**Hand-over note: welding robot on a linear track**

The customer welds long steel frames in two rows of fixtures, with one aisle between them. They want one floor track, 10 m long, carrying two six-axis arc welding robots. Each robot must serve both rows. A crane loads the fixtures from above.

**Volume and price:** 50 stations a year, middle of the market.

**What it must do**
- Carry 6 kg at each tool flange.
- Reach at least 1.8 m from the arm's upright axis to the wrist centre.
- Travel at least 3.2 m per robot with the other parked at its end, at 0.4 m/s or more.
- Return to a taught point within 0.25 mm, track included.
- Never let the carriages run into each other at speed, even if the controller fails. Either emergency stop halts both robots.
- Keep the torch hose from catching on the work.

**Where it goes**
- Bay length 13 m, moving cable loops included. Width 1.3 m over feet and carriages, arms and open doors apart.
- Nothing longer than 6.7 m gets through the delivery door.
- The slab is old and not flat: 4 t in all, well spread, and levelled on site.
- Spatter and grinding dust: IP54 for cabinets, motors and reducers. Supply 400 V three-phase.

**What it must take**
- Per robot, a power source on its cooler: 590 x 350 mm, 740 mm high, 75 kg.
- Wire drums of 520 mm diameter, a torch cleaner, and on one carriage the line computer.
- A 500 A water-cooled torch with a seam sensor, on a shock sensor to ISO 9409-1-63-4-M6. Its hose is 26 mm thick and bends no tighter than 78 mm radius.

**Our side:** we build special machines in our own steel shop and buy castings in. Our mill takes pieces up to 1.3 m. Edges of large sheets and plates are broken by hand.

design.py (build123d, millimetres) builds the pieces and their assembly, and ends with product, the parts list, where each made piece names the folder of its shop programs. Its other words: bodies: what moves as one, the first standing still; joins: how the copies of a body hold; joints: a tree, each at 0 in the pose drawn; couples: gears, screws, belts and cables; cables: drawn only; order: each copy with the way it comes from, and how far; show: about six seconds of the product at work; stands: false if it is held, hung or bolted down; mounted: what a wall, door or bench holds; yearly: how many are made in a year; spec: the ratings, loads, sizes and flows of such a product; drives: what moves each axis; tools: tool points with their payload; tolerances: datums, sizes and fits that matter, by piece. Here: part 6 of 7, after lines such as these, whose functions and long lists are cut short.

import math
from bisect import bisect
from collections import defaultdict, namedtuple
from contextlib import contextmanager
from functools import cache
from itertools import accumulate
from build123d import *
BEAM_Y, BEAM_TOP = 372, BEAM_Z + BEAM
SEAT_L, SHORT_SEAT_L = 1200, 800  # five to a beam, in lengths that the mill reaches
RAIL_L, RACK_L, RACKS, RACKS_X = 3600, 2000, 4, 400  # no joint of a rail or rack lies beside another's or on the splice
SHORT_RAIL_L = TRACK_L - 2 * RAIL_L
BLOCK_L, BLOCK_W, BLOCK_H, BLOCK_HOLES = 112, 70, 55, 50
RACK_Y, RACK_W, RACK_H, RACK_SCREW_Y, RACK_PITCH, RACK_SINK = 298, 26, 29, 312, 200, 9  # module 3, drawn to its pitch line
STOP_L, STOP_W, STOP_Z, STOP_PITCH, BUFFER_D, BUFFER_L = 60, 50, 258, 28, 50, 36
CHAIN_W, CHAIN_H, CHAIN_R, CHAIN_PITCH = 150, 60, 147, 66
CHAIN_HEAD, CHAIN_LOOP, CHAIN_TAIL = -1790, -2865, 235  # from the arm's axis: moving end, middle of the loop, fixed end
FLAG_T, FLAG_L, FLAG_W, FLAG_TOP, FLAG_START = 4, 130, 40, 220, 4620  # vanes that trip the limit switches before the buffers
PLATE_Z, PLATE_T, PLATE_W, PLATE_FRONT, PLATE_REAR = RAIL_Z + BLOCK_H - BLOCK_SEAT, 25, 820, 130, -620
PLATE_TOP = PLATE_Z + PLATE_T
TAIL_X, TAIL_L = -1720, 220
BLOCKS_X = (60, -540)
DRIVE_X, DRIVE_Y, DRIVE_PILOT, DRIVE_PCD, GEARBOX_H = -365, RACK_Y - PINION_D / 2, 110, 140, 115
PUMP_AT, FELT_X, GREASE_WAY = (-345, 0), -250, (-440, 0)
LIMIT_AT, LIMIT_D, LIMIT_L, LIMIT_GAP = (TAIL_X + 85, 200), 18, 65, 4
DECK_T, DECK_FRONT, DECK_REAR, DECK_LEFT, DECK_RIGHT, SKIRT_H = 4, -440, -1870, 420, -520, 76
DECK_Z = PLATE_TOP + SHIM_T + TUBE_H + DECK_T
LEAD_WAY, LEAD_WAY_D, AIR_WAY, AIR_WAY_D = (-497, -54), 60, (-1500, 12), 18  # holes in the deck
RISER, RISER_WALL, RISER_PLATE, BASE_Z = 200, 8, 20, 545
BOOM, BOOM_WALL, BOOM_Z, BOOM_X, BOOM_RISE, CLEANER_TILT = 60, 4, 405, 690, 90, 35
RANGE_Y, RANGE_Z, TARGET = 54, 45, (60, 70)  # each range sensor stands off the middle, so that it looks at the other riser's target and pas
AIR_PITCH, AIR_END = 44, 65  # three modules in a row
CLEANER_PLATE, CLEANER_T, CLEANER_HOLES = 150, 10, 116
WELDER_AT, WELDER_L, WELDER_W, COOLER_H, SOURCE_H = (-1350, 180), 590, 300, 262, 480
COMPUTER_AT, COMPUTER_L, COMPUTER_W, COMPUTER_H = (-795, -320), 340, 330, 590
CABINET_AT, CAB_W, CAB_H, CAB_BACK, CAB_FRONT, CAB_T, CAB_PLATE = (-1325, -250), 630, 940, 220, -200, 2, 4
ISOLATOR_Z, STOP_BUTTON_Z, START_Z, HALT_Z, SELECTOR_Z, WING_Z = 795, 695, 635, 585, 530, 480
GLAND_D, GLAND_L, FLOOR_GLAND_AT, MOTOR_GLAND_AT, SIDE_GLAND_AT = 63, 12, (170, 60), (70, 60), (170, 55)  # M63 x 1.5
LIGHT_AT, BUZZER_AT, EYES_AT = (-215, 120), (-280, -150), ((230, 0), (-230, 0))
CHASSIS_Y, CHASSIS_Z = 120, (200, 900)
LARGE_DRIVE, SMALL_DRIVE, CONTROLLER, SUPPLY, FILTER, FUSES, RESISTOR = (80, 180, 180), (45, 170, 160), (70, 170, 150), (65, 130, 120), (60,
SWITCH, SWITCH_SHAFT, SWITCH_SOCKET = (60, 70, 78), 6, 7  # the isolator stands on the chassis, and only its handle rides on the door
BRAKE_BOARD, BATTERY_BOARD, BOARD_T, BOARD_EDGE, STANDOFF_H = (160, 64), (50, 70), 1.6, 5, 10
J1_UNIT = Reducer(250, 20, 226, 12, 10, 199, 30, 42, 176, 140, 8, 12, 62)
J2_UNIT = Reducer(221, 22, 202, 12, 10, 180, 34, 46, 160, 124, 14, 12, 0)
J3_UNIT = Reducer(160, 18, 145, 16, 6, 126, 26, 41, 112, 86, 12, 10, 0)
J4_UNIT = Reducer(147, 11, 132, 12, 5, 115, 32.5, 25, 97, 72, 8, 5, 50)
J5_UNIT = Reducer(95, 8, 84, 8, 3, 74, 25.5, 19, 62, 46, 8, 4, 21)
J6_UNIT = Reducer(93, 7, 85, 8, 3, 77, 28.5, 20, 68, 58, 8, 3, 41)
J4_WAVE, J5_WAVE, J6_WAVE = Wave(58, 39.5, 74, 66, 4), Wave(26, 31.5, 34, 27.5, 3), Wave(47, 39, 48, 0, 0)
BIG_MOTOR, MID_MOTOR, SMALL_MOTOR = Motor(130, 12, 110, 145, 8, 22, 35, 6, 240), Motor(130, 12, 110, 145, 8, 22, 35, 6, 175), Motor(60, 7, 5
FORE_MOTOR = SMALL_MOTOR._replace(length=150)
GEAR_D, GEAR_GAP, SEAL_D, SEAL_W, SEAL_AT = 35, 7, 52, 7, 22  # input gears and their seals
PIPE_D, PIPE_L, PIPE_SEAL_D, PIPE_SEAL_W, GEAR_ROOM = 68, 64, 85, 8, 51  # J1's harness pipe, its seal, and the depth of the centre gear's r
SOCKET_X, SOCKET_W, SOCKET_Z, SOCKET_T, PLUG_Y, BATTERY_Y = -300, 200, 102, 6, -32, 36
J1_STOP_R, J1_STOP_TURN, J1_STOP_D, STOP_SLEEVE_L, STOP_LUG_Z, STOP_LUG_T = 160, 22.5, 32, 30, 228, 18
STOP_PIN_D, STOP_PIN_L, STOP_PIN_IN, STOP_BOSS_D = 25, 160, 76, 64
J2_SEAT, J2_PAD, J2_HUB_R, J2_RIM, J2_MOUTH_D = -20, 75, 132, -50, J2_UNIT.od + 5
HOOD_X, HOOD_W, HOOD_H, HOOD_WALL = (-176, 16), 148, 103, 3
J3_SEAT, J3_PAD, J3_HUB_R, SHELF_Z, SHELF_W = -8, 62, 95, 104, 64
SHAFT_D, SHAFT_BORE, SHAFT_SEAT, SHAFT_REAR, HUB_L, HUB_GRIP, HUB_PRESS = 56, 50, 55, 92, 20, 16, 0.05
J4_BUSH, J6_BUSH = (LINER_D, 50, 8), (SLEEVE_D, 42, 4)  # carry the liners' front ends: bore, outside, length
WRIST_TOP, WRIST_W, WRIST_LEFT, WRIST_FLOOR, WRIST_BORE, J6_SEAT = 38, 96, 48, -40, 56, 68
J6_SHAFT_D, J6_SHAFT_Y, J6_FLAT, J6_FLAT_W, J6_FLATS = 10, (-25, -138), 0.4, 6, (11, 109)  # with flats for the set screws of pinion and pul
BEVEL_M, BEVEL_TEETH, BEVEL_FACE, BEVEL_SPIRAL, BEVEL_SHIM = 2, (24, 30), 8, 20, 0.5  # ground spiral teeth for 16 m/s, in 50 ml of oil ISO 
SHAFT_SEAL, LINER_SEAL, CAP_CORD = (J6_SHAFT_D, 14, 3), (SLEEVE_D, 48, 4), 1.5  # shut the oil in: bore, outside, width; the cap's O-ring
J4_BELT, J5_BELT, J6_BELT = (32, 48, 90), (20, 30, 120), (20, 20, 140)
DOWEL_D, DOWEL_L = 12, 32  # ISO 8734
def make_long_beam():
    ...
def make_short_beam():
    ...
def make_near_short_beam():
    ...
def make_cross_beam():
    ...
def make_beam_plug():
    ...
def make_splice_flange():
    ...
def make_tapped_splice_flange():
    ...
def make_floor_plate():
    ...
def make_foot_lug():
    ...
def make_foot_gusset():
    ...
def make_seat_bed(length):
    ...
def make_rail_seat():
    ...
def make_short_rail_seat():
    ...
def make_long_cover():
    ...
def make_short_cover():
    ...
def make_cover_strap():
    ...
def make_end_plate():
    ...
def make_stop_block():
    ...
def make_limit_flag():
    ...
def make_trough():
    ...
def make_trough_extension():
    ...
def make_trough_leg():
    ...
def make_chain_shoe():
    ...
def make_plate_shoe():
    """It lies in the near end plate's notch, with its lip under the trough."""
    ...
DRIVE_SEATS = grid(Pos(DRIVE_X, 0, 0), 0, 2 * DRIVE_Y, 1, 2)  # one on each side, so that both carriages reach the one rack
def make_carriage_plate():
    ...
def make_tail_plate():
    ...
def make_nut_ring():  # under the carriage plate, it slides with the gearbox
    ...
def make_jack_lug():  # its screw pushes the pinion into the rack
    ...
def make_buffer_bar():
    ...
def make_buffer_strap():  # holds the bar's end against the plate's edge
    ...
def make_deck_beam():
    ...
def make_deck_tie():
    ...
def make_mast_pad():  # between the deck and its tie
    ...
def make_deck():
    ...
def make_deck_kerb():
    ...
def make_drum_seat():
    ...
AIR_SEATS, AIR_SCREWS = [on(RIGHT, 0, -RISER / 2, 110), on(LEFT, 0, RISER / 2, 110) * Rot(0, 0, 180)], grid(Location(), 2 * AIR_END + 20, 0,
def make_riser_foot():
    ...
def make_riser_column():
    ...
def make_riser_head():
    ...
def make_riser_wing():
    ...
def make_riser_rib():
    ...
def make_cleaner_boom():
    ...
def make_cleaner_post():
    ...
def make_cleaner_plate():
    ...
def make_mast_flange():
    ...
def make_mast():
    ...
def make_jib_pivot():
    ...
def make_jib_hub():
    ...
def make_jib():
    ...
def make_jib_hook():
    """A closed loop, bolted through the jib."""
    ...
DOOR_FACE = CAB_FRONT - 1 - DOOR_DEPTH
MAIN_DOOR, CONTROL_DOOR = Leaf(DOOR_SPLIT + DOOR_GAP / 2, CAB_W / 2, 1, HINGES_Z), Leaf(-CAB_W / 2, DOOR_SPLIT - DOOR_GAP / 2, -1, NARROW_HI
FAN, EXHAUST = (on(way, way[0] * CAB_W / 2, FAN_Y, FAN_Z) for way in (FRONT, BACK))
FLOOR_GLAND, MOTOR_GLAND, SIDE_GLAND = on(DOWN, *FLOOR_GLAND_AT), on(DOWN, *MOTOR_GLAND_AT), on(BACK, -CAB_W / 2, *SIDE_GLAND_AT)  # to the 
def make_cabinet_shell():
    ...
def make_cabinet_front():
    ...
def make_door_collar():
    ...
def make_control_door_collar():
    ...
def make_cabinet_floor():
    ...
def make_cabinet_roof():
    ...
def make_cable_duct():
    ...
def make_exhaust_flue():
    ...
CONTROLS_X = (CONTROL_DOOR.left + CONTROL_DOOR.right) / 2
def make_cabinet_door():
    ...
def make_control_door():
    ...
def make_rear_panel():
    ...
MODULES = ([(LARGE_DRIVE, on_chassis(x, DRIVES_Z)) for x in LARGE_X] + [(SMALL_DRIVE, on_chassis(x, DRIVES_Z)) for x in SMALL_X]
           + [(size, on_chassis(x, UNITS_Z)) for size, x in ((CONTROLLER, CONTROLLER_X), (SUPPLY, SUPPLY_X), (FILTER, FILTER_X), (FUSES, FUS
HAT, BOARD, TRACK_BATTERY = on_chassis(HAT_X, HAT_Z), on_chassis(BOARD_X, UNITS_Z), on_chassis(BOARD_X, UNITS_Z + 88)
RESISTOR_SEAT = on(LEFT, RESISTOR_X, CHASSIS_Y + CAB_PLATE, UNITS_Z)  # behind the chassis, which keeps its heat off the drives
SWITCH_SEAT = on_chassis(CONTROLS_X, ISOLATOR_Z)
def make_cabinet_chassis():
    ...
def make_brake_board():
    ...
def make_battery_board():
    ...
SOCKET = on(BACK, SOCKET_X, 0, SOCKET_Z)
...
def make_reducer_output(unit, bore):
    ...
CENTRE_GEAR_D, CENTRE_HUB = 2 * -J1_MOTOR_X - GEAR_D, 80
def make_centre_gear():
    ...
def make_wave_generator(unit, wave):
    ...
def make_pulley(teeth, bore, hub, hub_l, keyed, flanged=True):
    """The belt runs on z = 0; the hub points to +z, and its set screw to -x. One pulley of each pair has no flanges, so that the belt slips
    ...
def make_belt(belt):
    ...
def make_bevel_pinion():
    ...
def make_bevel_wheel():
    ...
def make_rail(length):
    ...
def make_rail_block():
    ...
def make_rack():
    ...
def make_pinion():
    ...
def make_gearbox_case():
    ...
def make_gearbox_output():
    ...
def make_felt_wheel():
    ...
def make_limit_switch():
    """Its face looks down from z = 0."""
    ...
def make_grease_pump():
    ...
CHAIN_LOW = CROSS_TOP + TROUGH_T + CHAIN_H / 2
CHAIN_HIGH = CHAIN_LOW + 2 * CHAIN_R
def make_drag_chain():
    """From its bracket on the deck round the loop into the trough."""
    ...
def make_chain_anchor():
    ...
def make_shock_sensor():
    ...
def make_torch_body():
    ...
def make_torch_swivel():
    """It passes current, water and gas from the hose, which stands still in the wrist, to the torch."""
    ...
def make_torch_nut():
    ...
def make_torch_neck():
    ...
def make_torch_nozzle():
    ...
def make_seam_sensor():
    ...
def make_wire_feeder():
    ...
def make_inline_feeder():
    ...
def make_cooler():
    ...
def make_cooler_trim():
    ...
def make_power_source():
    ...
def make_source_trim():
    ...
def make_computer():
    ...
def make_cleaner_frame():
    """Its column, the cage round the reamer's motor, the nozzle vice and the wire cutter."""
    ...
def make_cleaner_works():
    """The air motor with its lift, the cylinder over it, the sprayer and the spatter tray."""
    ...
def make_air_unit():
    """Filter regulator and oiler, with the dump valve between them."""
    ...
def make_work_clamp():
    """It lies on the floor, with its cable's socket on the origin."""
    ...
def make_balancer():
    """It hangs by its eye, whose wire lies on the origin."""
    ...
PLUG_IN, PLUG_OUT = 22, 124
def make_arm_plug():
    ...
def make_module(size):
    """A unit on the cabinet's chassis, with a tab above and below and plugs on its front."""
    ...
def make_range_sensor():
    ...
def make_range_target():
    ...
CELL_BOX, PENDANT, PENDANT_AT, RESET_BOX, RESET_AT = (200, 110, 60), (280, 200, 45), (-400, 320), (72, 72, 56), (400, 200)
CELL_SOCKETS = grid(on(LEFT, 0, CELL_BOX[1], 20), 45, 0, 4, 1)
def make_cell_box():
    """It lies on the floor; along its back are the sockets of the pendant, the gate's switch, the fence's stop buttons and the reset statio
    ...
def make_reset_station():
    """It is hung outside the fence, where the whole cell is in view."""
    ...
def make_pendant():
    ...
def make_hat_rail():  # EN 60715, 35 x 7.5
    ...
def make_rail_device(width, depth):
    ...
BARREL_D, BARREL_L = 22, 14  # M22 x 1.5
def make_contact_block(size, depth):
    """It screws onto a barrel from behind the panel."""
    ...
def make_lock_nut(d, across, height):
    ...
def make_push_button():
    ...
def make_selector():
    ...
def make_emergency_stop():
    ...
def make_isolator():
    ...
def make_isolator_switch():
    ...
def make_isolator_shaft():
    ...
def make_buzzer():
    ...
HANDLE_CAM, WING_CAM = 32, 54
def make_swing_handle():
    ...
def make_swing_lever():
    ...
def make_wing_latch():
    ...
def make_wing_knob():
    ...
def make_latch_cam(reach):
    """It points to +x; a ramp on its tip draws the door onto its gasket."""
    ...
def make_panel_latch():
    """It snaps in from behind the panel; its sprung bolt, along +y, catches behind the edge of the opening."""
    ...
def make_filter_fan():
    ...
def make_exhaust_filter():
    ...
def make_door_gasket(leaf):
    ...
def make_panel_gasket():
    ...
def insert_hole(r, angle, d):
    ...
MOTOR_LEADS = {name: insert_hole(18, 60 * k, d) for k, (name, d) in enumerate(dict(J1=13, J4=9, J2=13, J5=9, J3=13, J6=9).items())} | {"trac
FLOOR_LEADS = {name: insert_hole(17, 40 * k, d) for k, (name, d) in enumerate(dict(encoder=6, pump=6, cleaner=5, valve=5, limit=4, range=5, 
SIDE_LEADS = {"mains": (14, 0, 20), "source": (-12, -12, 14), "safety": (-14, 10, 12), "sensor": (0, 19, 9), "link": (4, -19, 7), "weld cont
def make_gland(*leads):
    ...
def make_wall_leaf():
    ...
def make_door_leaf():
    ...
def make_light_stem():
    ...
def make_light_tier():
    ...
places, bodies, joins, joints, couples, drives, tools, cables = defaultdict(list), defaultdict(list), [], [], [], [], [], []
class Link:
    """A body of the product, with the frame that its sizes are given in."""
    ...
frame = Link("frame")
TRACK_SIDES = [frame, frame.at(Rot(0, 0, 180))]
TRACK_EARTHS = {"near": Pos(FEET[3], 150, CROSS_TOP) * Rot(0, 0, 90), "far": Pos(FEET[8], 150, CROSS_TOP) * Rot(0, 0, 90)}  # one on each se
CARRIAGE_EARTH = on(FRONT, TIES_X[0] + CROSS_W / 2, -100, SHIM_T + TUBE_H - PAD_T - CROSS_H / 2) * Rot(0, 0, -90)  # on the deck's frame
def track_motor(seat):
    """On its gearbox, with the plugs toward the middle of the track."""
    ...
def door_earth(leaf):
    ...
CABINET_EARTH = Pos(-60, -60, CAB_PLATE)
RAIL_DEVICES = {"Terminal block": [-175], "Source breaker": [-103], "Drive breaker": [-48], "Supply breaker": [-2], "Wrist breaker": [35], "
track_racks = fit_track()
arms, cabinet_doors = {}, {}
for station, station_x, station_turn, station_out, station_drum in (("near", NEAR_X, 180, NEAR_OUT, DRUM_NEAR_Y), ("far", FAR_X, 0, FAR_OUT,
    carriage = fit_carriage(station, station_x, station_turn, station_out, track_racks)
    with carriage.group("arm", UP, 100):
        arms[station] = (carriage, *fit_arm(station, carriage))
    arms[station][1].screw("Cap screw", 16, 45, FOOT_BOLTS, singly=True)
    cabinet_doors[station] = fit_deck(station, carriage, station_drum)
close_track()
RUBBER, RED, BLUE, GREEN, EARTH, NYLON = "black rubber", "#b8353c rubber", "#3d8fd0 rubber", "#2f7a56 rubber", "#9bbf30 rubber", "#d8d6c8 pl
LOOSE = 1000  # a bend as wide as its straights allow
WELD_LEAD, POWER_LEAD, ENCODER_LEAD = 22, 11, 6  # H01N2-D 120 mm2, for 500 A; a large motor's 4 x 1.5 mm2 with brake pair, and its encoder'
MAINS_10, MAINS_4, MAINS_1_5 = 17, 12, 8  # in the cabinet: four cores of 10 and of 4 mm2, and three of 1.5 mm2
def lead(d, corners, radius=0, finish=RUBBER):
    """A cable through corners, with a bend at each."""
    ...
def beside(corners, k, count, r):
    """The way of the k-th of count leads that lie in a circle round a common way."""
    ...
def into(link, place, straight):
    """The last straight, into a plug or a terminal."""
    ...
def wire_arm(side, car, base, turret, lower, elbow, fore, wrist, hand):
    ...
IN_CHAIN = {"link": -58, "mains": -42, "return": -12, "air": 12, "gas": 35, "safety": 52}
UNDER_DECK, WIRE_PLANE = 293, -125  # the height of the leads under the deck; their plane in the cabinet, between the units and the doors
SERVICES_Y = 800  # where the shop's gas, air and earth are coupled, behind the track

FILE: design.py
def through_chain(car, service):
    """From the fixed end, round the loop and out over the deck."""
    y, loop = IN_CHAIN[service], CHAIN_LOOP - CHAIN_R
    return Link("frame", car.frame).run((CHAIN_TAIL + 30, y, CHAIN_LOW)) + car.run((loop, y, CHAIN_LOW), (loop, y, CHAIN_HIGH), (CHAIN_HEAD - 300, y, CHAIN_HIGH), (CHAIN_HEAD + 25, y, CHAIN_HIGH))


def from_floor(car, service, d, k):
    """From the floor behind the track, under the beam and over the trough's wall."""
    end = through_chain(car, service)[0][1]
    way = -math.copysign(1, end.X)
    x = end.X + way * (330 + 60 * k)
    return frame.run((x, SERVICES_Y, d / 2 + 0.5), (x, 200, d / 2 + 0.5), (x, 150, 200), (x - way * 90, end.Y, 200), (end.X + way * 80, end.Y, CHAIN_LOW)) + through_chain(car, service)


def mains_way(side, car):
    """A carriage's mains lead comes from a loose coil, under the beam, into the trough."""
    coil, x = {"near": ([(0, -620), (-420, -1130), (-60, -1170), (-180, -600), (-680, -760), (-300, -1200), (-560, -1320), (-780, -950)], -850),
               "far": ([(-520, -830), (-330, -1010), (-800, -1100), (-1080, -1060), (-900, -760)], -900)}[side]
    end = through_chain(car, "mains")[0][1]
    way = math.copysign(1, end.X)
    return (frame.run(*((u, v, 10.5) for u, v in coil), (x, -600, 10.5), (x, -220, 10.5), (x + 120 * way, -150, 200), (x + 300 * way, end.Y, 200), (x + 500 * way, end.Y, CHAIN_LOW))
            + through_chain(car, "mains"))


def cabinet_of(car):
    return car.at(Pos(*CABINET_AT, DECK_Z))


def unit_plug(k, row):
    (_, h, depth), place = MODULES[k]
    return place * Pos(0, row * h / 3.2, depth + 12)


def terminal(piece, row, k=0, aside=0):
    depth = {"Terminal block": 48, "Contactor": 86, "Safety relay": 110, "Safety output module": 110}.get(piece, 68)
    return HAT * Pos(RAIL_DEVICES[piece][k] + aside, 33 * row, 0.7 * depth)


def switch_terminal(side):
    return SWITCH_SEAT * Pos(side * 19, -22, SWITCH[2])


def down_to(cab, place):
    return cab.run((place.position.X, WIRE_PLANE, place.position.Z), tuple(place.position))


def side_entry(car, name, place):
    """Through the gland in the cabinet's side, to a terminal."""
    cab, (u, v, _) = cabinet_of(car), SIDE_LEADS[name]
    return cab.at(SIDE_GLAND).run(*((u, v, z) for z in (65, 37, -16, -110))) + cab.run((-160 + 2 * u, WIRE_PLANE, 110 - v)) + down_to(cab, place)


def floor_entry(car, name, place):
    """From under the deck through a gland in the cabinet's floor, to a terminal."""
    cab, gland, (u, v, _) = cabinet_of(car), MOTOR_GLAND if name in MOTOR_LEADS else FLOOR_GLAND, (MOTOR_LEADS | FLOOR_LEADS)[name]
    low = DECK_Z - UNDER_DECK - 0.4 * u
    return cab.at(gland).run((u + 110, v, low), *((u, v, z) for z in (low, 37, -16, -100 + v))) + cab.run((gland.position.X + 2 * u, WIRE_PLANE, 120 - v)) + down_to(cab, place)


def from_tag(link, stud):
    mouth = link.at(stud * Pos(TAG_L - TAG_B / 2, 0, STUD_COLLAR + TAG_TUBE / 2))
    return mouth.run((0, 0, 0), (36, 0, 0))


def wire_services(side, car):
    """Mains, the work's return, gas, air and the stop circuit, through the drag chain; the leads of the power source."""
    lead(20, mains_way(side, car) + side_entry(car, "mains", switch_terminal(-1)), CHAIN_R)
    nose, tail, socket, gap = WELDER_AT[0] + WELDER_L / 2 - 20, WELDER_AT[0] - WELDER_L / 2 + 20, DECK_Z + COOLER_H + 70, IN_CHAIN["return"]
    way = from_floor(car, "return", WELD_LEAD, 0)
    low = DECK_Z + WELD_LEAD / 2 + 1
    lead(WELD_LEAD, way + car.run((tail - 20, gap, low), (nose + 45, gap, low), (nose + 85, 95, low + 70), (nose + 85, 100, socket), (nose, 100, socket)), CHAIN_R)
    frame.fit("Work clamp", Pos(way[0][1].X, SERVICES_Y, 0))
    way = from_floor(car, "safety", 12, 5)
    lead(12, way + side_entry(car, "safety", terminal("Safety relay", -1, 0, -16)), CHAIN_R)
    cell = frame.at(Pos(way[0][1].X, SERVICES_Y, 0))
    cell.fit("Cell box")
    cell.fit("Teach pendant", Pos(*PENDANT_AT))
    first, *_, last = ((socket.position.X, CELL_BOX[1] + 20, 20) for socket in CELL_SOCKETS)
    lead(9, cell.run(first, (first[0], 260, 5), (250, 300, 5), (200, 580, 5), (-140, 560, 5), (-140, PENDANT_AT[1], 20), (PENDANT_AT[0] + PENDANT[0] / 2, PENDANT_AT[1], 20)), LOOSE)  # one turn of its 10 m
    cell.fit("Reset station", Pos(*RESET_AT))
    lead(7, cell.run(last, (last[0], 200, 5), (300, 380, 5), (RESET_AT[0], 380, 5), (RESET_AT[0], RESET_AT[1] + RESET_BOX[1] / 2 + 20, 20)), LOOSE)  # its 10 m reach past the fence
    lead(10, from_floor(car, "gas", 10, 1) + car.run((tail - 85, IN_CHAIN["gas"], CHAIN_HIGH), (tail - 85, 70, 690), (tail, 70, 690)), CHAIN_R, GREEN)
    air, hand = car.at(Pos(0, 0, PLATE_TOP + RISER_PLATE) * AIR_SEATS[side == "near"]), 1 if side == "near" else -1
    beside_column = hand * (RISER / 2 + 26)
    lead(10, from_floor(car, "air", 10, 2) + car.run(*((*AIR_WAY, z) for z in (CHAIN_HIGH + 14, DECK_Z + 4, DECK_Z - 8, UNDER_DECK)), (-700, hand * 50, UNDER_DECK), (-430, beside_column, 300), (-200, beside_column, 320))
         + air.run((140 * hand, 0, 26), (AIR_END * hand, 0, 26)), CHAIN_R, BLUE)
    y = hand * (BOOM / 2 + 6)
    column = car.at(Pos(BOOM_X, 0, BOOM_Z) * Rot(0, CLEANER_TILT, 0) * Pos(0, 0, BOOM_RISE + CLEANER_T))
    to_cleaner = lambda y: car.run((260, y, BOOM_Z), (BOOM_X - 120, y, BOOM_Z), (BOOM_X, 3 * y, BOOM_Z)) + column.run((0, 3 * y, 55), (0, math.copysign(40, y), 55))
    lead(8, air.run((-AIR_END * hand, 0, 26), (-150 * hand, 0, 26)) + to_cleaner(y))
    lead(5, to_cleaner(-y)[::-1] + car.run((130, -hand * 112, 330), (-200, -hand * 112, 330), (-330, -hand * 80, 300), (-640, -70, 297)) + floor_entry(car, "cleaner", unit_plug(7, -1)))
    lead(5, air.run((0, 38, 41), (0, 38, 80)) + car.run((-120, hand * 170, 345), (-300, hand * 100, 305), (-440, hand * 84, 303), (-640, -64, 299)) + floor_entry(car, "valve", terminal("Safety output module", -1)))
    lead(14, car.run((tail, 230, 700), (tail - 200, 240, 690), (tail - 210, 130, 500), (tail - 170, -93, 510)) + side_entry(car, "source", terminal("Source breaker", -1)), LOOSE)
    lead(6, car.run((tail, 120, 700), (tail - 260, 110, 700), (tail - 240, 0, 500), (tail - 140, -78, 480)) + side_entry(car, "weld control", unit_plug(7, -1)), LOOSE)
    lead(5, car.run((tail, 135, 700), (tail - 270, 122, 700), (tail - 250, 0, 490), (tail - 150, -70, 465)) + side_entry(car, "weld stop", terminal("Safety relay", -1, 0, 16)), LOOSE)
    lead(10, car.run((tail, 180, 760), (tail - 130, 180, 760), (tail - 130, 180, 560), (tail - 20, 180, 560)), LOOSE)  # from the power source to its cooler
    x = TRACK_EARTHS[side].position.X + 90  # the track's own earth, to the shop's bar
    lead(6, from_tag(frame, TRACK_EARTHS[side]) + frame.run((x, 220, 110), (x + 110, 250, 3.5), (x + 110, SERVICES_Y, 3.5)), finish=EARTH)

    # grease, from the pump through the plate to the six blocks and the felt wheel
    ends = [(at + math.copysign(BLOCK_L / 2, GREASE_WAY[0] - at), y) for at in (*BLOCKS_X, TAIL_X) for y in (BEAM_Y, -BEAM_Y)] + [(FELT_X, -hand * (RACK_Y - 28.5))]
    for k, (x, y) in enumerate(ends):
        u, v, _ = insert_hole(5.5 * (k < 6), 60 * k, 4)
        start, z = [(PUMP_AT[0] - 45, v, PLATE_TOP + 22 + u), (GREASE_WAY[0] - u, v, PLATE_TOP + 22 + u), (GREASE_WAY[0] - u, v, PLATE_Z - 18)], PLATE_Z - 15
        ahead = x + math.copysign(50, GREASE_WAY[0] - x) * (k < 6)
        lead(4, car.run(*start, (ahead, math.copysign(160, y), z), *[(ahead, y, z)] * (k < 6), (x, y, z)), 12, NYLON)


def wire_cabinet(side, car, base, door, control_door):
    cab = cabinet_of(car)

    def wire(d, start, end, finish=RUBBER):
        lead(d, down_to(cab, start)[::-1] + down_to(cab, end), finish=finish)

    def from_door(z, end):
        """From a contact block down the door, and in a slack loop close to the hinge, where no edge is near."""
        x, y = CONTROLS_X, DOOR_FACE + CAB_T + 46
        lead(4, control_door.run((x, y, z), (x, y + 17, z), (-262, y + 15, 440), (-245, y + 15, 290)) + cab.run((-250, -85, 290), (-250, WIRE_PLANE, 420)) + down_to(cab, end), finish=BLUE)

    # from the drives, under the deck, to the arm's plug and to the track's motor
    trunk = base.at(SOCKET * PLUG).run((0, 0, SOCKET_T + PLUG_OUT)) + car.run((LEAD_WAY[0] + 5, -PLUG_Y, BASE_Z + SOCKET_Z - 4), (*LEAD_WAY, 500), (*LEAD_WAY, UNDER_DECK + 2), (-700, -110, UNDER_DECK + 2))
    for k, name in enumerate(list(MOTOR_LEADS)[:6]):
        lead(MOTOR_LEADS[name][2], beside(trunk, k, 6, 11.5) + floor_entry(car, name, unit_plug(int(name[1]), -1)), 50)
    seat = Pos(0, 0, PLATE_TOP) * track_motor(DRIVE_SEATS[side == "far"])
    for k, (socket, name, d) in enumerate(zip(motor_plugs(BIG_MOTOR), ("track", "encoder"), (POWER_LEAD, ENCODER_LEAD))):
        start = into(car, seat * socket, 60 + 45 * k)[::-1]
        y = math.copysign(120 - 24 * k, seat.position.Y)
        lead(d, start + car.run((DRIVE_X, y, UNDER_DECK + 6), (-640, 0.3 * y - 90, UNDER_DECK)) + floor_entry(car, name, unit_plug(0, k - 1)))
    lead(6, car.run((PUMP_AT[0] - 45, -30, 300), (-440, -30, 300), (-520, -90, UNDER_DECK)) + floor_entry(car, "pump", unit_plug(7, -1)))
    top = FLAG_TOP + LIMIT_GAP + LIMIT_L
    lead(4, car.run((*LIMIT_AT, top), (*LIMIT_AT, top + 30), (-1060, -100, UNDER_DECK)) + floor_entry(car, "limit", terminal("Safety relay", -1, 0, 6)))
    z = PLATE_TOP + RISER_PLATE + RANGE_Z - 12
    lead(5, car.run((130, RANGE_Y + 12, z), (130, 160, z), (-200, 160, z), (-330, 90, 305), (-440, 76, 303), (-640, -76, 297)) + floor_entry(car, "range", terminal("Safety relay", -1, 0, 11)))
    if side == "near":
        for name, u, v, end in (("computer", -5, -23, terminal("Supply breaker", -1, 0, 9)), ("data", 5, -23, unit_plug(7, -1))):
            x, y, z = LEAD_WAY[0] + u, LEAD_WAY[1] + v, 450 + u
            lead(FLOOR_LEADS[name][2], car.run((-650, COMPUTER_AT[1] + COMPUTER_W / 2, z), (-650, -122, z), (x, y, z), (x, y, UNDER_DECK)) + floor_entry(car, name, end))

    # mains and earth
    outlet = lambda aside: terminal("Terminal block", -1, 0, aside)
    for d, start, end in ((MAINS_10, switch_terminal(1), terminal("Terminal block", 1)), (MAINS_10, outlet(-34), terminal("Source breaker", 1)), (MAINS_10, outlet(-16), terminal("Drive breaker", 1)),
                          (14, outlet(0), terminal("Supply breaker", 1)), (MAINS_1_5, terminal("Supply breaker", -1), unit_plug(8, -1)),
                          (MAINS_4, terminal("Drive breaker", -1), unit_plug(9, -1)), (MAINS_4, unit_plug(9, 1), terminal("Contactor", 1)), (MAINS_4, terminal("Contactor", -1, 0, -14), terminal("Contactor", 1, 1, -17)),
                          (MAINS_4, terminal("Contactor", -1, 1, -17), unit_plug(3, 1)), (10, terminal("Contactor", -1, 1, -17), terminal("Wrist breaker", 1)), (MAINS_1_5, terminal("Wrist breaker", -1), unit_plug(4, 1)),
                          *((MAINS_4 if k < 3 else MAINS_1_5, unit_plug(k, 1), unit_plug(k + 1, 1)) for k in (0, 1, 2, 4, 5))):
        wire(d, start, end)
    for d, row, end, finish in ((6, 0, unit_plug(3, 1), RUBBER), (3, 1, terminal("Safety relay", -1, 0, -11), BLUE)):  # the braking resistor and its thermal switch
        x, y, z = (RESISTOR_SEAT * Pos(6 * row - 3, row * RESISTOR[1] / 3.2, RESISTOR[2] + 12)).position
        lead(d, cab.run((x, y, z), (x, y + 19, z), (x, y + 19, CHASSIS_Z[0] - 30), (x, WIRE_PLANE, CHASSIS_Z[0] - 30)) + down_to(cab, end), finish=finish)
    bar = lambda k: outlet(14 + 8 * k)
    lead(6, from_tag(cab, CABINET_EARTH) + cab.run((0, WIRE_PLANE, 60)) + down_to(cab, bar(0)), finish=EARTH)
    lead(6, from_tag(car, Pos(0, 0, PLATE_TOP) * CARRIAGE_EARTH) + floor_entry(car, "earth", bar(1)), finish=EARTH)
    for k, (link, leaf) in enumerate(((door, MAIN_DOOR), (control_door, CONTROL_DOOR))):
        lead(4, from_tag(link, door_earth(leaf)) + link.run((leaf.side * 235, -165, 215)) + cab.run((leaf.side * 245, -90, 190), (leaf.side * 225, WIRE_PLANE, 110)) + down_to(cab, bar(k + 2)), finish=EARTH)

    # 24 V and signals
    board = lambda x, y: BOARD * Pos(x, y, STANDOFF_H + BOARD_T)
    relay = lambda aside: terminal("Safety relay", 1, 0, aside)
    bus, torque_off = ([first] + [unit_plug(k, 0) * Pos(0, y, 0) for k in range(7)] for first, y in ((unit_plug(7, 0), 10), (relay(-18), -10)))
    wire(10, unit_plug(8, 1), unit_plug(10, 1), BLUE)
    for start, end in ((unit_plug(10, 0), unit_plug(7, 1)), (unit_plug(10, -1), relay(0)), (unit_plug(10, -1), board(73, 0)), (relay(-7), board(-73, 10)), (unit_plug(7, 0), board(5, -26)),
                       (relay(-12), unit_plug(7, -1)), *((relay(12 + 6 * k), terminal("Contactor", 1, k, 14)) for k in range(2)), *zip(bus, bus[1:]), *zip(torque_off, torque_off[1:]),
                       *((terminal("Safety output module", 1, 0, 12 * k - 6), terminal("Contactor", 1, k, 8)) for k in range(2)), (terminal("Safety output module", -1, 0, 6), unit_plug(7, 1)), (unit_plug(10, -1), terminal("Safety output module", 1)),
                       *((board(12 * k - 48, 25), unit_plug(k, -1)) for k in range(7)), (TRACK_BATTERY * Pos(-10, -19, STANDOFF_H + BOARD_T), unit_plug(0, 0))):
        wire(4, start, end, BLUE)
    from_door(STOP_BUTTON_Z, terminal("Safety relay", 1, 0, 7))
    for z in (START_Z, HALT_Z, SELECTOR_Z):
        from_door(z, unit_plug(7, -1))
    lead(4, cab.run((*LIGHT_AT, CAB_H), (*LIGHT_AT, CAB_H - 22), (LIGHT_AT[0], WIRE_PLANE, CAB_H - 22)) + down_to(cab, board(48, 25)), finish=BLUE)
    lead(4, cab.run((*BUZZER_AT, CAB_H - BARREL_L), (*BUZZER_AT, CAB_H - 70)) + down_to(cab, unit_plug(7, 1)), finish=BLUE)
    lead(4, into(cab, FAN * Pos(0, 0, -58), -25)[::-1] + down_to(cab, unit_plug(10, -1)), finish=BLUE)


for station, links in arms.items():
    wire_arm(station, *links)
    wire_services(station, links[0])
    wire_cabinet(station, *links[:2], *cabinet_doors[station])
near_half, far_half = (through_chain(links[0], "link") + side_entry(links[0], "link", terminal("Safety relay", -1, 0, -7)) for links in arms.values())
lead(7, near_half[::-1] + far_half, CHAIN_R)  # between the two cabinets: either stop button stops both, and each robot knows where the other is

if __name__ == "__main__":
    assembly = Compound(children=[
        *[place * make_floor_plate() for place in places["Floor plate"]],  # Floor plate
        *[place * make_long_beam() for place in places["Long beam"]],  # Long beam
        *[place * make_short_beam() for place in places["Short beam"]],  # Short beam
        *[place * make_cross_beam() for place in places["Cross beam"]],  # Cross beam
        *[place * make_beam_plug() for place in places["Beam plug"]],  # Beam plug
        *[place * make_splice_flange() for place in places["Splice flange"]],  # Splice flange
        *[place * make_tapped_splice_flange() for place in places["Tapped splice flange"]],  # Tapped splice flange
        *[place * make_rail_seat() for place in places["Rail seat"]],  # Rail seat
        *[place * make_short_rail_seat() for place in places["Short rail seat"]],  # Short rail seat
        *[place * make_foot_lug() for place in places["Foot lug"]],  # Foot lug
        *[place * make_foot_gusset() for place in places["Foot gusset"]],  # Foot gusset
        *[place * make_trough() for place in places["Trough"]],  # Trough
        *[place * make_long_cover() for place in places["Long cover"]],  # Long cover
        *[place * make_short_cover() for place in places["Short cover"]],  # Short cover
        *[place * make_cover_strap() for place in places["Cover strap"]],  # Cover strap
        *[place * make_end_plate() for place in places["End plate"]],  # End plate
        *[place * make_stop_block() for place in places["Stop block"]],  # Stop block
        *[place * make_carriage_plate() for place in places["Carriage plate"]],  # Carriage plate
        *[place * make_tail_plate() for place in places["Tail plate"]],  # Tail plate
        *[place * make_deck_beam() for place in places["Deck beam"]],  # Deck beam
        *[place * make_deck_tie() for place in places["Deck tie"]],  # Deck tie
        *[place * make_deck() for place in places["Deck"]],  # Deck
        *[place * make_drum_seat() for place in places["Drum seat"]],  # Drum seat
        *[place * make_deck_kerb() for place in places["Deck kerb"]],  # Deck kerb
        *[place * make_riser_foot() for place in places["Riser foot"]],  # Riser foot
        *[place * make_riser_column() for place in places["Riser column"]],  # Riser column
        *[place * make_riser_head() for place in places["Riser head"]],  # Riser head
        *[place * make_riser_wing() for place in places["Riser wing"]],  # Riser wing
        *[place * make_riser_rib() for place in places["Riser rib"]],  # Riser rib
        *[place * make_cleaner_boom() for place in places["Cleaner boom"]],  # Cleaner boom
        *[place * make_cleaner_post() for place in places["Cleaner post"]],  # Cleaner post
        *[place * make_cleaner_plate() for place in places["Cleaner plate"]],  # Cleaner plate
        *[place * make_mast() for place in places["Mast"]],  # Mast
        *[place * make_mast_flange() for place in places["Mast flange"]],  # Mast flange
        *[place * make_jib_pivot() for place in places["Jib pivot"]],  # Jib pivot
        *[place * make_jib_hub() for place in places["Jib hub"]],  # Jib hub
        *[place * make_jib() for place in places["Jib"]],  # Jib
        *[place * make_jib_hook() for place in places["Jib hook"]],  # Jib hook
        *[place * make_cabinet_shell() for place in places["Cabinet shell"]],  # Cabinet shell
        *[place * make_cabinet_floor() for place in places["Cabinet floor"]],  # Cabinet floor
        *[place * make_cabinet_roof() for place in places["Cabinet roof"]],  # Cabinet roof
        *[place * make_cable_duct() for place in places["Cable duct"]],  # Cable duct
        *[place * make_cabinet_door() for place in places["Cabinet door"]],  # Cabinet door
        *[place * make_rear_panel() for place in places["Rear panel"]],  # Rear panel
        *[place * make_cabinet_chassis() for place in places["Cabinet chassis"]],  # Cabinet chassis
        *[place * make_brake_board() for place in places["Brake board"]],  # Brake board
        *[place * make_battery_board() for place in places["Battery board"]],  # Battery board
        *[place * make_base() for place in places["Base"]],  # Base
        *[place * make_socket_plate() for place in places["Socket plate"]],  # Socket plate
        *[place * make_turret() for place in places["Turret"]],  # Turret
        *[place * make_hood() for place in places["Hood"]],  # Hood
        *[place * make_harness_outlet() for place in places["Harness outlet"]],  # Harness outlet
        *[place * make_lower_arm() for place in places["Lower arm"]],  # Lower arm
        *[place * make_harness_guard() for place in places["Harness guard"]],  # Harness guard
        *[place * make_elbow_housing() for place in places["Elbow housing"]],  # Elbow housing
        *[place * make_j4_belt_cover() for place in places["J4 belt cover"]],  # J4 belt cover
        *[place * make_j4_liner() for place in places["J4 liner"]],  # J4 liner
        *[place * make_j4_shaft() for place in places["J4 shaft"]],  # J4 shaft

        *[place * make_j4_shaft_hub() for place in places["J4 shaft hub"]],  # J4 shaft hub
        *[place * make_feeder_bracket() for place in places["Feeder bracket"]],  # Feeder bracket
        *[place * make_forearm_hub() for place in places["Forearm hub"]],  # Forearm hub
        *[place * make_forearm_tube() for place in places["Forearm tube"]],  # Forearm tube
        *[place * make_wrist_bracket() for place in places["Wrist bracket"]],  # Wrist bracket
        *[place * make_side_cover() for place in places["Side cover"]],  # Side cover
        *[place * make_motor_plate() for place in places["Motor plate"]],  # Motor plate
        *[place * make_j5_pulley() for place in places["J5 pulley"]],  # J5 pulley
        *[place * make_j6_shaft() for place in places["J6 shaft"]],  # J6 shaft
        *[place * make_wrist_housing() for place in places["Wrist housing"]],  # Wrist housing
        *[place * make_wrist_cap() for place in places["Wrist cap"]],  # Wrist cap
        *[place * make_j6_liner() for place in places["J6 liner"]],  # J6 liner
        *[place * make_tool_flange() for place in places["Tool flange"]],  # Tool flange
        *[place * make_sensor_plate() for place in places["Sensor plate"]],  # Sensor plate
        *[place * make_limit_flag() for place in places["Limit flag"]],  # Limit flag
        *[place * make_buffer_bar() for place in places["Buffer bar"]],  # Buffer bar
        *[place * make_mast_pad() for place in places["Mast pad"]],  # Mast pad
        *[place * make_cabinet_front() for place in places["Cabinet front"]],  # Cabinet front
        *[place * make_door_collar() for place in places["Door collar"]],  # Door collar
        *[place * make_control_door_collar() for place in places["Control door collar"]],  # Control door collar
        *[place * make_control_door() for place in places["Control door"]],  # Control door
        *[place * make_j4_spacer() for place in places["J4 spacer"]],  # J4 spacer
        *[place * make_j6_spacer() for place in places["J6 spacer"]],  # J6 spacer
        *[place * make_nut_ring() for place in places["Nut ring"]],  # Nut ring
        *[place * make_jack_lug() for place in places["Jack lug"]],  # Jack lug
        *[place * make_exhaust_flue() for place in places["Exhaust flue"]],  # Exhaust flue
        *[place * make_near_short_beam() for place in places["Near short beam"]],  # Near short beam
        *[place * make_trough_extension() for place in places["Trough extension"]],  # Trough extension
        *[place * make_trough_leg() for place in places["Trough leg"]],  # Trough leg
        *[place * make_chain_shoe() for place in places["Chain shoe"]],  # Chain shoe
        *[place * make_plate_shoe() for place in places["Plate shoe"]],  # Plate shoe
        *[place * make_buffer_strap() for place in places["Buffer strap"]],  # Buffer strap
        *[place * make_harness_bracket() for place in places["Harness bracket"]],  # Harness bracket
        *[place * make_hose_guide() for place in places["Hose guide"]],  # Hose guide
        *[place * make_seat_bed(SEAT_L) for place in places["Seat bed"]],  # Seat bed
        *[place * make_seat_bed(SHORT_SEAT_L) for place in places["Short seat bed"]],  # Short seat bed
        *[place * make_frame_shim() for place in places["Frame shim"]],  # Frame shim
        *[place * make_rail(RAIL_L) for place in places["Rail"]],  # Rail
        *[place * make_rail(SHORT_RAIL_L) for place in places["Short rail"]],  # Short rail
        *[place * make_rail_block() for place in places["Rail block"]],  # Rail block
        *[place * make_rack() for place in places["Rack"]],  # Rack
        *[place * make_pinion() for place in places["Pinion"]],  # Pinion
        *[place * make_felt_wheel() for place in places["Felt wheel"]],  # Felt wheel
        *[place * make_buffer(BUFFER_D, BUFFER_L) for place in places["End buffer"]],  # End buffer
        *[place * make_dowel(STOP_PIN_D, STOP_PIN_L) for place in places["J1 stop pin"]],  # J1 stop pin
        *[place * make_dowel(DOWEL_D, DOWEL_L) for place in places["Dowel pin"]],  # Dowel pin
        *[place * make_ring(STOP_PIN_D - 0.6, J1_STOP_D, STOP_SLEEVE_L) for place in places["J1 stop sleeve"]],  # J1 stop sleeve
        *[place * make_drag_chain() for place in places["Drag chain"]],  # Drag chain
        *[place * make_chain_anchor() for place in places["Drag chain anchor"]],  # Drag chain anchor
        *[place * make_clinch_nut(4) for place in places["Clinch nut M4"]],  # Clinch nut M4
        *[place * make_clinch_nut(5) for place in places["Clinch nut M5"]],  # Clinch nut M5
        *[place * make_clinch_nut(6) for place in places["Clinch nut M6"]],  # Clinch nut M6
        *[place * make_washer(4) for place in places["Washer M4"]],  # Washer M4
        *[place * make_washer(6) for place in places["Washer M6"]],  # Washer M6
        *[place * make_washer(10) for place in places["Washer M10"]],  # Washer M10
        *[place * make_washer(12) for place in places["Washer M12"]],  # Washer M12
        *[place * make_nut(6) for place in places["Nut M6"]],  # Nut M6
        *[place * make_nut(8) for place in places["Nut M8"]],  # Nut M8
        *[place * make_earth_stud() for place in places["Earth stud"]],  # Earth stud
        *[place * make_tag_lug() for place in places["Ring terminal"]],  # Ring terminal
        *[place * make_grease_nipple() for place in places["Grease nipple"]],  # Grease nipple
        *[place * make_ring(6.7, 11, 1) for place in places["Bonded seal"]],  # Bonded seal
        *[place * make_hole_plug() for place in places["Hole plug"]],  # Hole plug
        *[place * make_sight_cap() for place in places["Sight cap"]],  # Sight cap
        *[place * make_lead_seal() for place in places["Lead seal"]],  # Lead seal
        *[place * make_limit_switch() for place in places["Limit switch"]],  # Limit switch
        *[place * make_lock_nut(LIMIT_D, 24, 4) for place in places["Limit switch nut"]],  # Limit switch nut
        *[place * make_grommet(LEAD_WAY_D, DECK_T) for place in places["Lead grommet"]],  # Lead grommet
        *[place * make_grommet(AIR_WAY_D, DECK_T) for place in places["Air grommet"]],  # Air grommet
        *[place * make_grommet(HOOD_HOLE_D, HOOD_WALL) for place in places["Hood grommet"]],  # Hood grommet
        *[place * make_conduit_fitting() for place in places["Conduit fitting"]],  # Conduit fitting
        *[place * make_saddle() for place in places["Conduit saddle"]],  # Conduit saddle
        *[place * make_lead_guide() for place in places["Lead guide"]],  # Lead guide
        *[place * make_jib_cap() for place in places["Jib cap"]],  # Jib cap
        *[place * make_gearbox_case() for place in places["Track gearbox case"]],  # Track gearbox case
        *[place * make_gearbox_output() for place in places["Track gearbox output"]],  # Track gearbox output
        *[place * make_input_gear(GEARBOX_H - 62) for place in places["Track gearbox input"]],  # Track gearbox input
        *[place * make_grease_pump() for place in places["Grease pump"]],  # Grease pump
        *[place * make_motor_case(BIG_MOTOR) for place in places["Large motor case"]],  # Large motor case
        *[place * make_motor_rotor(BIG_MOTOR) for place in places["Large motor rotor"]],  # Large motor rotor
        *[place * make_motor_case(MID_MOTOR) for place in places["Medium motor case"]],  # Medium motor case
        *[place * make_motor_rotor(MID_MOTOR) for place in places["Medium motor rotor"]],  # Medium motor rotor
        *[place * make_motor_case(SMALL_MOTOR) for place in places["Small motor case"]],  # Small motor case
        *[place * make_motor_rotor(SMALL_MOTOR) for place in places["Small motor rotor"]],  # Small motor rotor
        *[place * make_motor_case(FORE_MOTOR) for place in places["J4 motor case"]],  # J4 motor case
        *[place * make_motor_rotor(FORE_MOTOR) for place in places["J4 motor rotor"]],  # J4 motor rotor
        *[place * make_reducer_case(J1_UNIT, CENTRE_HUB + 0.6) for place in places["J1 reducer case"]],  # J1 reducer case
        *[place * make_reducer_output(J1_UNIT, J1_UNIT.bore) for place in places["J1 reducer carrier"]],  # J1 reducer carrier
        *[place * make_centre_gear() for place in places["J1 centre gear"]],  # J1 centre gear
        *[place * make_input_gear(BIG_MOTOR.out + GEAR_WEB) for place in places["J1 input gear"]],  # J1 input gear
        *[place * make_reducer_case(J2_UNIT, GEAR_D + 1) for place in places["J2 reducer case"]],  # J2 reducer case
        *[place * make_reducer_output(J2_UNIT, 0) for place in places["J2 reducer carrier"]],  # J2 reducer carrier
        *[place * make_input_gear(J2_PAD - J2_SEAT + GEAR_IN) for place in places["J2 input gear"]],  # J2 input gear
        *[place * make_reducer_case(J3_UNIT, GEAR_D + 1) for place in places["J3 reducer case"]],  # J3 reducer case
        *[place * make_reducer_output(J3_UNIT, 0) for place in places["J3 reducer carrier"]],  # J3 reducer carrier
        *[place * make_input_gear(J3_PAD - J3_SEAT + GEAR_IN) for place in places["J3 input gear"]],  # J3 input gear
        *[place * make_shaft_seal(GEAR_D, SEAL_D, SEAL_W) for place in places["Shaft seal"]],  # Shaft seal
        *[place * make_shaft_seal(PIPE_D, PIPE_SEAL_D, PIPE_SEAL_W) for place in places["Pipe seal"]],  # Pipe seal
        *[place * make_lip_ring(*SHAFT_SEAL) for place in places["J6 shaft seal"]],  # J6 shaft seal
        *[place * make_lip_ring(*LINER_SEAL) for place in places["J6 liner seal"]],  # J6 liner seal
        *[place * make_o_ring(WRIST_BORE, CAP_CORD) for place in places["Cap O-ring"]],  # Cap O-ring
        *[place * make_bush(*J4_BUSH) for place in places["J4 liner bush"]],  # J4 liner bush
        *[place * make_bush(*J6_BUSH) for place in places["J6 liner bush"]],  # J6 liner bush
        *[place * make_reducer_case(J4_UNIT, J4_WAVE.d + 0.8) for place in places["J4 reducer case"]],  # J4 reducer case
        *[place * make_reducer_output(J4_UNIT, J4_WAVE.d + 0.8) for place in places["J4 reducer output"]],  # J4 reducer output
        *[place * make_wave_generator(J4_UNIT, J4_WAVE) for place in places["J4 wave generator"]],  # J4 wave generator
        *[place * make_reducer_case(J5_UNIT, J5_WAVE.d + 0.8) for place in places["J5 reducer case"]],  # J5 reducer case
        *[place * make_reducer_output(J5_UNIT, J5_WAVE.d + 0.8) for place in places["J5 reducer output"]],  # J5 reducer output
        *[place * make_wave_generator(J5_UNIT, J5_WAVE) for place in places["J5 wave generator"]],  # J5 wave generator
        *[place * make_reducer_case(J6_UNIT, J6_WAVE.d + 0.8) for place in places["J6 reducer case"]],  # J6 reducer case
        *[place * make_reducer_output(J6_UNIT, J6_WAVE.d + 0.8) for place in places["J6 reducer output"]],  # J6 reducer output
        *[place * make_wave_generator(J6_UNIT, J6_WAVE) for place in places["J6 wave generator"]],  # J6 wave generator
        *[place * make_outer_ring(J4_BEARING) for place in places["J4 bearing outer ring"]],  # J4 bearing outer ring
        *[place * make_inner_ring(J4_BEARING) for place in places["J4 bearing inner ring"]],  # J4 bearing inner ring
        *[place * make_outer_ring(J6_BEARING) for place in places["J6 bearing outer ring"]],  # J6 bearing outer ring
        *[place * make_inner_ring(J6_BEARING) for place in places["J6 bearing inner ring"]],  # J6 bearing inner ring
        *[place * make_pulley(J4_BELT[0], FORE_MOTOR.shaft, 26, 8, True, flanged=False) for place in places["J4 motor pulley"]],  # J4 motor pulley
        *[place * make_pulley(J4_BELT[1], SHAFT_SEAT, 67, 8, False) for place in places["J4 shaft pulley"]],  # J4 shaft pulley
        *[place * make_pulley(J5_BELT[0], SMALL_MOTOR.shaft, 24, 8, True) for place in places["J5 motor pulley"]],  # J5 motor pulley
        *[place * make_pulley(J6_BELT[0], SMALL_MOTOR.shaft, 24, 24, True) for place in places["J6 motor pulley"]],  # J6 motor pulley
        *[place * make_pulley(J6_BELT[1], J6_SHAFT_D, 22, 8, False, flanged=False) for place in places["J6 shaft pulley"]],  # J6 shaft pulley
        *[place * make_belt(J4_BELT) for place in places["J4 belt"]],  # J4 belt
        *[place * make_belt(J5_BELT) for place in places["J5 belt"]],  # J5 belt
        *[place * make_belt(J6_BELT) for place in places["J6 belt"]],  # J6 belt
        *[place * make_bevel_pinion() for place in places["Bevel pinion"]],  # Bevel pinion
        *[place * make_bevel_wheel() for place in places["Bevel wheel"]],  # Bevel wheel
        *[place * make_ring(J6_SHAFT_D + 0.05, J6_SHAFT_D + 2.5, BEVEL_SHIM) for place in places["Pinion shim"]],  # Pinion shim
        *[place * make_ring(J6_UNIT.bore, J6_WAVE.end - 0.1, BEVEL_SHIM) for place in places["Wheel shim"]],  # Wheel shim
        *[place * make_shock_sensor() for place in places["Shock sensor"]],  # Shock sensor
        *[place * make_torch_body() for place in places["Torch body"]],  # Torch body
        *[place * make_torch_swivel() for place in places["Torch swivel"]],  # Torch swivel
        *[place * make_torch_nut() for place in places["Torch nut"]],  # Torch nut
        *[place * make_torch_neck() for place in places["Torch neck"]],  # Torch neck
        *[place * make_torch_nozzle() for place in places["Torch nozzle"]],  # Torch nozzle
        *[place * make_seam_sensor() for place in places["Seam sensor"]],  # Seam sensor
        *[place * make_wire_feeder() for place in places["Wire feeder"]],  # Wire feeder
        *[place * make_inline_feeder() for place in places["In-line feeder"]],  # In-line feeder
        *[place * make_cooler() for place in places["Cooler"]],  # Cooler
        *[place * make_cooler_trim() for place in places["Cooler trim"]],  # Cooler trim
        *[place * make_power_source() for place in places["Power source"]],  # Power source
        *[place * make_source_trim() for place in places["Power source trim"]],  # Power source trim
        *[place * make_computer() for place in places["Line computer"]],  # Line computer
        *[place * make_cleaner_frame() for place in places["Near cleaner frame"]],  # Near cleaner frame
        *[place * make_cleaner_works() for place in places["Near cleaner works"]],  # Near cleaner works
        *[place * make_cleaner_frame() for place in places["Far cleaner frame"]],  # Far cleaner frame
        *[place * make_cleaner_works() for place in places["Far cleaner works"]],  # Far cleaner works
        *[place * make_air_unit() for place in places["Air unit"]],  # Air unit
        *[place * make_balancer() for place in places["Spring balancer"]],  # Spring balancer
        *[place * make_work_clamp() for place in places["Work clamp"]],  # Work clamp
        *[place * make_arm_plug() for place in places["Arm plug"]],  # Arm plug
        *[place * make_module(LARGE_DRIVE) for place in places["Large servo drive"]],  # Large servo drive
        *[place * make_module(SMALL_DRIVE) for place in places["Small servo drive"]],  # Small servo drive
        *[place * make_module(CONTROLLER) for place in places["Motion controller"]],  # Motion controller
        *[place * make_module(SUPPLY) for place in places["Power supply"]],  # Power supply
        *[place * make_module(FILTER) for place in places["Mains filter"]],  # Mains filter
        *[place * make_module(RESISTOR) for place in places["Braking resistor"]],  # Braking resistor
        *[place * make_module(FUSES) for place in places["Fuse module"]],  # Fuse module
        *[place * make_range_sensor() for place in places["Range sensor"]],  # Range sensor
        *[place * make_range_target() for place in places["Range target"]],  # Range target
        *[place * make_cell_box() for place in places["Cell box"]],  # Cell box
        *[place * make_reset_station() for place in places["Reset station"]],  # Reset station
        *[place * make_pendant() for place in places["Teach pendant"]],  # Teach pendant
        *[place * make_hat_rail() for place in places["Top-hat rail"]],  # Top-hat rail
        *[place * make_rail_device(54, 68) for place in places["Source breaker"]],  # Source breaker
        *[place * make_rail_device(54, 68) for place in places["Drive breaker"]],  # Drive breaker
        *[place * make_rail_device(36, 68) for place in places["Wrist breaker"]],  # Wrist breaker
        *[place * make_rail_device(36, 68) for place in places["Supply breaker"]],  # Supply breaker
        *[place * make_rail_device(45, 86) for place in places["Contactor"]],  # Contactor
        *[place * make_rail_device(45, 110) for place in places["Safety relay"]],  # Safety relay
        *[place * make_rail_device(22.5, 110) for place in places["Safety output module"]],  # Safety output module
        *[place * make_rail_device(88, 48) for place in places["Terminal block"]],  # Terminal block
        *[place * make_standoff() for place in places["Standoff"]],  # Standoff
        *[place * make_filter_fan() for place in places["Filter fan"]],  # Filter fan
        *[place * make_exhaust_filter() for place in places["Exhaust filter"]],  # Exhaust filter
        *[place * make_gland(*FLOOR_LEADS.values()) for place in places["Near floor gland"]],  # Near floor gland
        *[place * make_gland(*list(FLOOR_LEADS.values())[:-2]) for place in places["Far floor gland"]],  # Far floor gland
        *[place * make_gland(*MOTOR_LEADS.values()) for place in places["Motor gland"]],  # Motor gland
        *[place * make_gland(*SIDE_LEADS.values()) for place in places["Side gland"]],  # Side gland
        *[place * make_lock_nut(GLAND_D, 75, 6) for place in places["Gland nut"]],  # Gland nut
        *[place * make_eye_bolt(8) for place in places["Eye bolt M8"]],  # Eye bolt M8
        *[place * make_eye_bolt(12) for place in places["Eye bolt M12"]],  # Eye bolt M12
        *[place * make_buzzer() for place in places["Buzzer"]],  # Buzzer
        *[place * make_lock_nut(BARREL_D, 27, 6) for place in places["Barrel nut"]],  # Barrel nut
        *[place * make_light_stem() for place in places["Stack light stem"]],  # Stack light stem
        *[place * make_light_tier() for place in places["Green light"]],  # Green light
        *[place * make_light_tier() for place in places["Amber light"]],  # Amber light
        *[place * make_light_tier() for place in places["Red light"]],  # Red light
        *[place * make_panel_latch() for place in places["Panel latch"]],  # Panel latch
        *[place * make_swing_handle() for place in places["Swing handle"]],  # Swing handle
        *[place * make_swing_lever() for place in places["Swing handle lever"]],  # Swing handle lever
        *[place * make_wing_latch() for place in places["Wing latch"]],  # Wing latch
        *[place * make_wing_knob() for place in places["Wing knob"]],  # Wing knob
        *[place * make_latch_cam(HANDLE_CAM) for place in places["Door cam"]],  # Door cam
        *[place * make_latch_cam(WING_CAM) for place in places["Control door cam"]],  # Control door cam
        *[place * make_wall_leaf() for place in places["Hinge wall leaf"]],  # Hinge wall leaf
        *[place * make_door_leaf() for place in places["Hinge door leaf"]],  # Hinge door leaf
        *[place * make_door_gasket(MAIN_DOOR) for place in places["Door gasket"]],  # Door gasket
        *[place * make_door_gasket(CONTROL_DOOR) for place in places["Control door gasket"]],  # Control door gasket
        *[place * make_panel_gasket() for place in places["Panel gasket"]],  # Panel gasket
        *[place * make_isolator() for place in places["Isolator"]],  # Isolator
        *[place * make_isolator_switch() for place in places["Isolator contacts"]],  # Isolator contacts
        *[place * make_isolator_shaft() for place in places["Isolator shaft"]],  # Isolator shaft
        *[place * make_contact_block(30, 46) for place in places["Contact block"]],  # Contact block
        *[place * make_emergency_stop() for place in places["Emergency stop"]],  # Emergency stop
        *[place * make_push_button() for place in places["Start button"]],  # Start button
        *[place * make_push_button() for place in places["Stop button"]],  # Stop button
        *[place * make_selector() for place in places["Selector"]],  # Selector
        *[place * make_button_screw(4, 6) for place in places["Button screw M4x6, thread lock"]],  # Button screw M4x6, thread lock
        *[place * make_button_screw(5, 8) for place in places["Button screw M5x8, thread lock"]],  # Button screw M5x8, thread lock
        *[place * make_button_screw(5, 10) for place in places["Button screw M5x10, thread lock"]],  # Button screw M5x10, thread lock
        *[place * make_button_screw(6, 8) for place in places["Button screw M6x8, thread lock"]],  # Button screw M6x8, thread lock
        *[place * make_button_screw(6, 10) for place in places["Button screw M6x10, thread lock"]],  # Button screw M6x10, thread lock
        *[place * make_button_screw(6, 12) for place in places["Button screw M6x12, thread lock"]],  # Button screw M6x12, thread lock
        *[place * make_cap_screw(3, 6) for place in places["Cap screw M3x6, thread lock"]],  # Cap screw M3x6, thread lock
        *[place * make_cap_screw(3, 8) for place in places["Cap screw M3x8"]],  # Cap screw M3x8
        *[place * make_cap_screw(3, 12) for place in places["Cap screw M3x12"]],  # Cap screw M3x12
        *[place * make_cap_screw(3, 16) for place in places["Cap screw M3x16"]],  # Cap screw M3x16
        *[place * make_cap_screw(4, 8) for place in places["Cap screw M4x8, thread lock"]],  # Cap screw M4x8, thread lock
        *[place * make_cap_screw(4, 10) for place in places["Cap screw M4x10, thread lock"]],  # Cap screw M4x10, thread lock
        *[place * make_cap_screw(4, 12) for place in places["Cap screw M4x12"]],  # Cap screw M4x12
        *[place * make_cap_screw(4, 16) for place in places["Cap screw M4x16, thread lock"]],  # Cap screw M4x16, thread lock
        *[place * make_cap_screw(4, 25) for place in places["Cap screw M4x25"]],  # Cap screw M4x25
        *[place * make_cap_screw(5, 12) for place in places["Cap screw M5x12, thread lock"]],  # Cap screw M5x12, thread lock
        *[place * make_cap_screw(5, 16) for place in places["Cap screw M5x16, thread lock"]],  # Cap screw M5x16, thread lock
        *[place * make_cap_screw(5, 20) for place in places["Cap screw M5x20"]],  # Cap screw M5x20
        *[place * make_cap_screw(6, 10) for place in places["Cap screw M6x10, thread lock"]],  # Cap screw M6x10, thread lock
        *[place * make_cap_screw(6, 12) for place in places["Cap screw M6x12, thread lock"]],  # Cap screw M6x12, thread lock
        *[place * make_cap_screw(6, 16) for place in places["Cap screw M6x16, thread lock"]],  # Cap screw M6x16, thread lock
        *[place * make_cap_screw(6, 16) for place in places["Cap screw M6x16"]],  # Cap screw M6x16
        *[place * make_cap_screw(6, 25) for place in places["Cap screw M6x25"]],  # Cap screw M6x25
        *[place * make_cap_screw(6, 30) for place in places["Cap screw M6x30"]],  # Cap screw M6x30
        *[place * make_cap_screw(8, 20) for place in places["Cap screw M8x20, thread lock"]],  # Cap screw M8x20, thread lock
        *[place * make_cap_screw(8, 25) for place in places["Cap screw M8x25"]],  # Cap screw M8x25
        *[place * make_cap_screw(8, 30) for place in places["Cap screw M8x30"]],  # Cap screw M8x30
        *[place * make_cap_screw(8, 30) for place in places["Cap screw M8x30, thread lock"]],  # Cap screw M8x30, thread lock
        *[place * make_cap_screw(8, 35) for place in places["Cap screw M8x35"]],  # Cap screw M8x35
        *[place * make_cap_screw(8, 50) for place in places["Cap screw M8x50"]],  # Cap screw M8x50
        *[place * make_cap_screw(10, 30) for place in places["Cap screw M10x30"]],  # Cap screw M10x30
        *[place * make_cap_screw(10, 35) for place in places["Cap screw M10x35"]],  # Cap screw M10x35
        *[place * make_cap_screw(10, 40) for place in places["Cap screw M10x40"]],  # Cap screw M10x40
        *[place * make_cap_screw(12, 40) for place in places["Cap screw M12x40"]],  # Cap screw M12x40
        *[place * make_cap_screw(12, 45) for place in places["Cap screw M12x45"]],  # Cap screw M12x45
        *[place * make_cap_screw(16, 40) for place in places["Cap screw M16x40, thread lock"]],  # Cap screw M16x40, thread lock
        *[place * make_cap_screw(16, 45) for place in places["Cap screw M16x45"]],  # Cap screw M16x45
        *[place * make_hex_bolt(12, 45) for place in places["Hex bolt M12x45"]],  # Hex bolt M12x45
        *[place * make_hex_bolt(16, 70) for place in places["Hex bolt M16x70"]],  # Hex bolt M16x70
        *[place * make_set_screw(4, 5) for place in places["Set screw M4x5, thread lock"]],  # Set screw M4x5, thread lock
        *[place * make_set_screw(6, 8) for place in places["Set screw M6x8, thread lock"]],  # Set screw M6x8, thread lock
        *[place * make_set_screw(10, 12) for place in places["Set screw M10x12, thread lock"]],  # Set screw M10x12, thread lock
    ])

STEEL, STRONG_STEEL, SHEET, IRON, ALLOY, CAST_ALLOY = "mild steel S235", "structural steel S355", "steel DC01", "cast iron", "aluminium 6061-T6", "aluminium A356"
CREAM, WHITE, GREY, BLACK, MOTOR_BLACK = "#e6e0d2 paint", "#e9ebf2 paint", "#59625f paint", "#232529 paint", "#1d1f23 paint"
RAIL_SET = "profile rail 35 with standard carriage blocks, rails 3600 and 2800 long with matched ends, 49.5 kN"
RACK_SET = "helical rack and pinion set, module 3, pinion 20 teeth, racks 2000 long"
CHAIN = "enclosed drag chain 48 x 130, R150, 4.6 m, with its moving and its fixed end bracket"
GEARBOX = "planetary gearbox, frame 120, 20 to 1, 290 N m"
LARGE_MOTOR = "AC servo motor 130, 400 V 2 kW, 9.55 N m, 5000 rpm, with brake 24 V 16 N m and absolute encoder"
MEDIUM_MOTOR = "AC servo motor 130, 400 V 1.5 kW, 7.16 N m, 5000 rpm, with brake 24 V 12 N m and absolute encoder"
FOREARM_MOTOR = "AC servo motor 60, 230 V 400 W, 1.27 N m, 7000 rpm, with brake 24 V 1.3 N m and absolute encoder"
WRIST_MOTOR = "AC servo motor 60, 230 V 200 W, 0.64 N m, 7000 rpm, with brake 24 V 1.3 N m and absolute encoder"
J1_REDUCER = "hollow cycloidal reducer 100C with centre gear, O-rings and angular contact bearings, 141 to 1, 980 N m"
J2_REDUCER = "cycloidal reducer 125N with O-rings and angular contact bearings, 145 to 1, 1225 N m"
J3_REDUCER = "cycloidal reducer 42N with O-rings and angular contact bearings, 126 to 1, 412 N m"
J4_REDUCER = "strain wave reducer, large-bore hollow unit 32 with crossed roller bearing, 50 to 1, 43 N m, bore 50"
J5_REDUCER = "strain wave reducer, hollow unit 20 with crossed roller bearing, 50 to 1, 25 N m, bore 21"
J6_REDUCER = "strain wave reducer, large-bore hollow unit 25 with crossed roller bearing, 50 to 1, 22 N m, bore 41"
TORCH, LIGHT = "water-cooled robot MIG torch 500 A with an endless swivel, long 45 degree neck", "stack light 50, three tiers, 24 V 6 W"
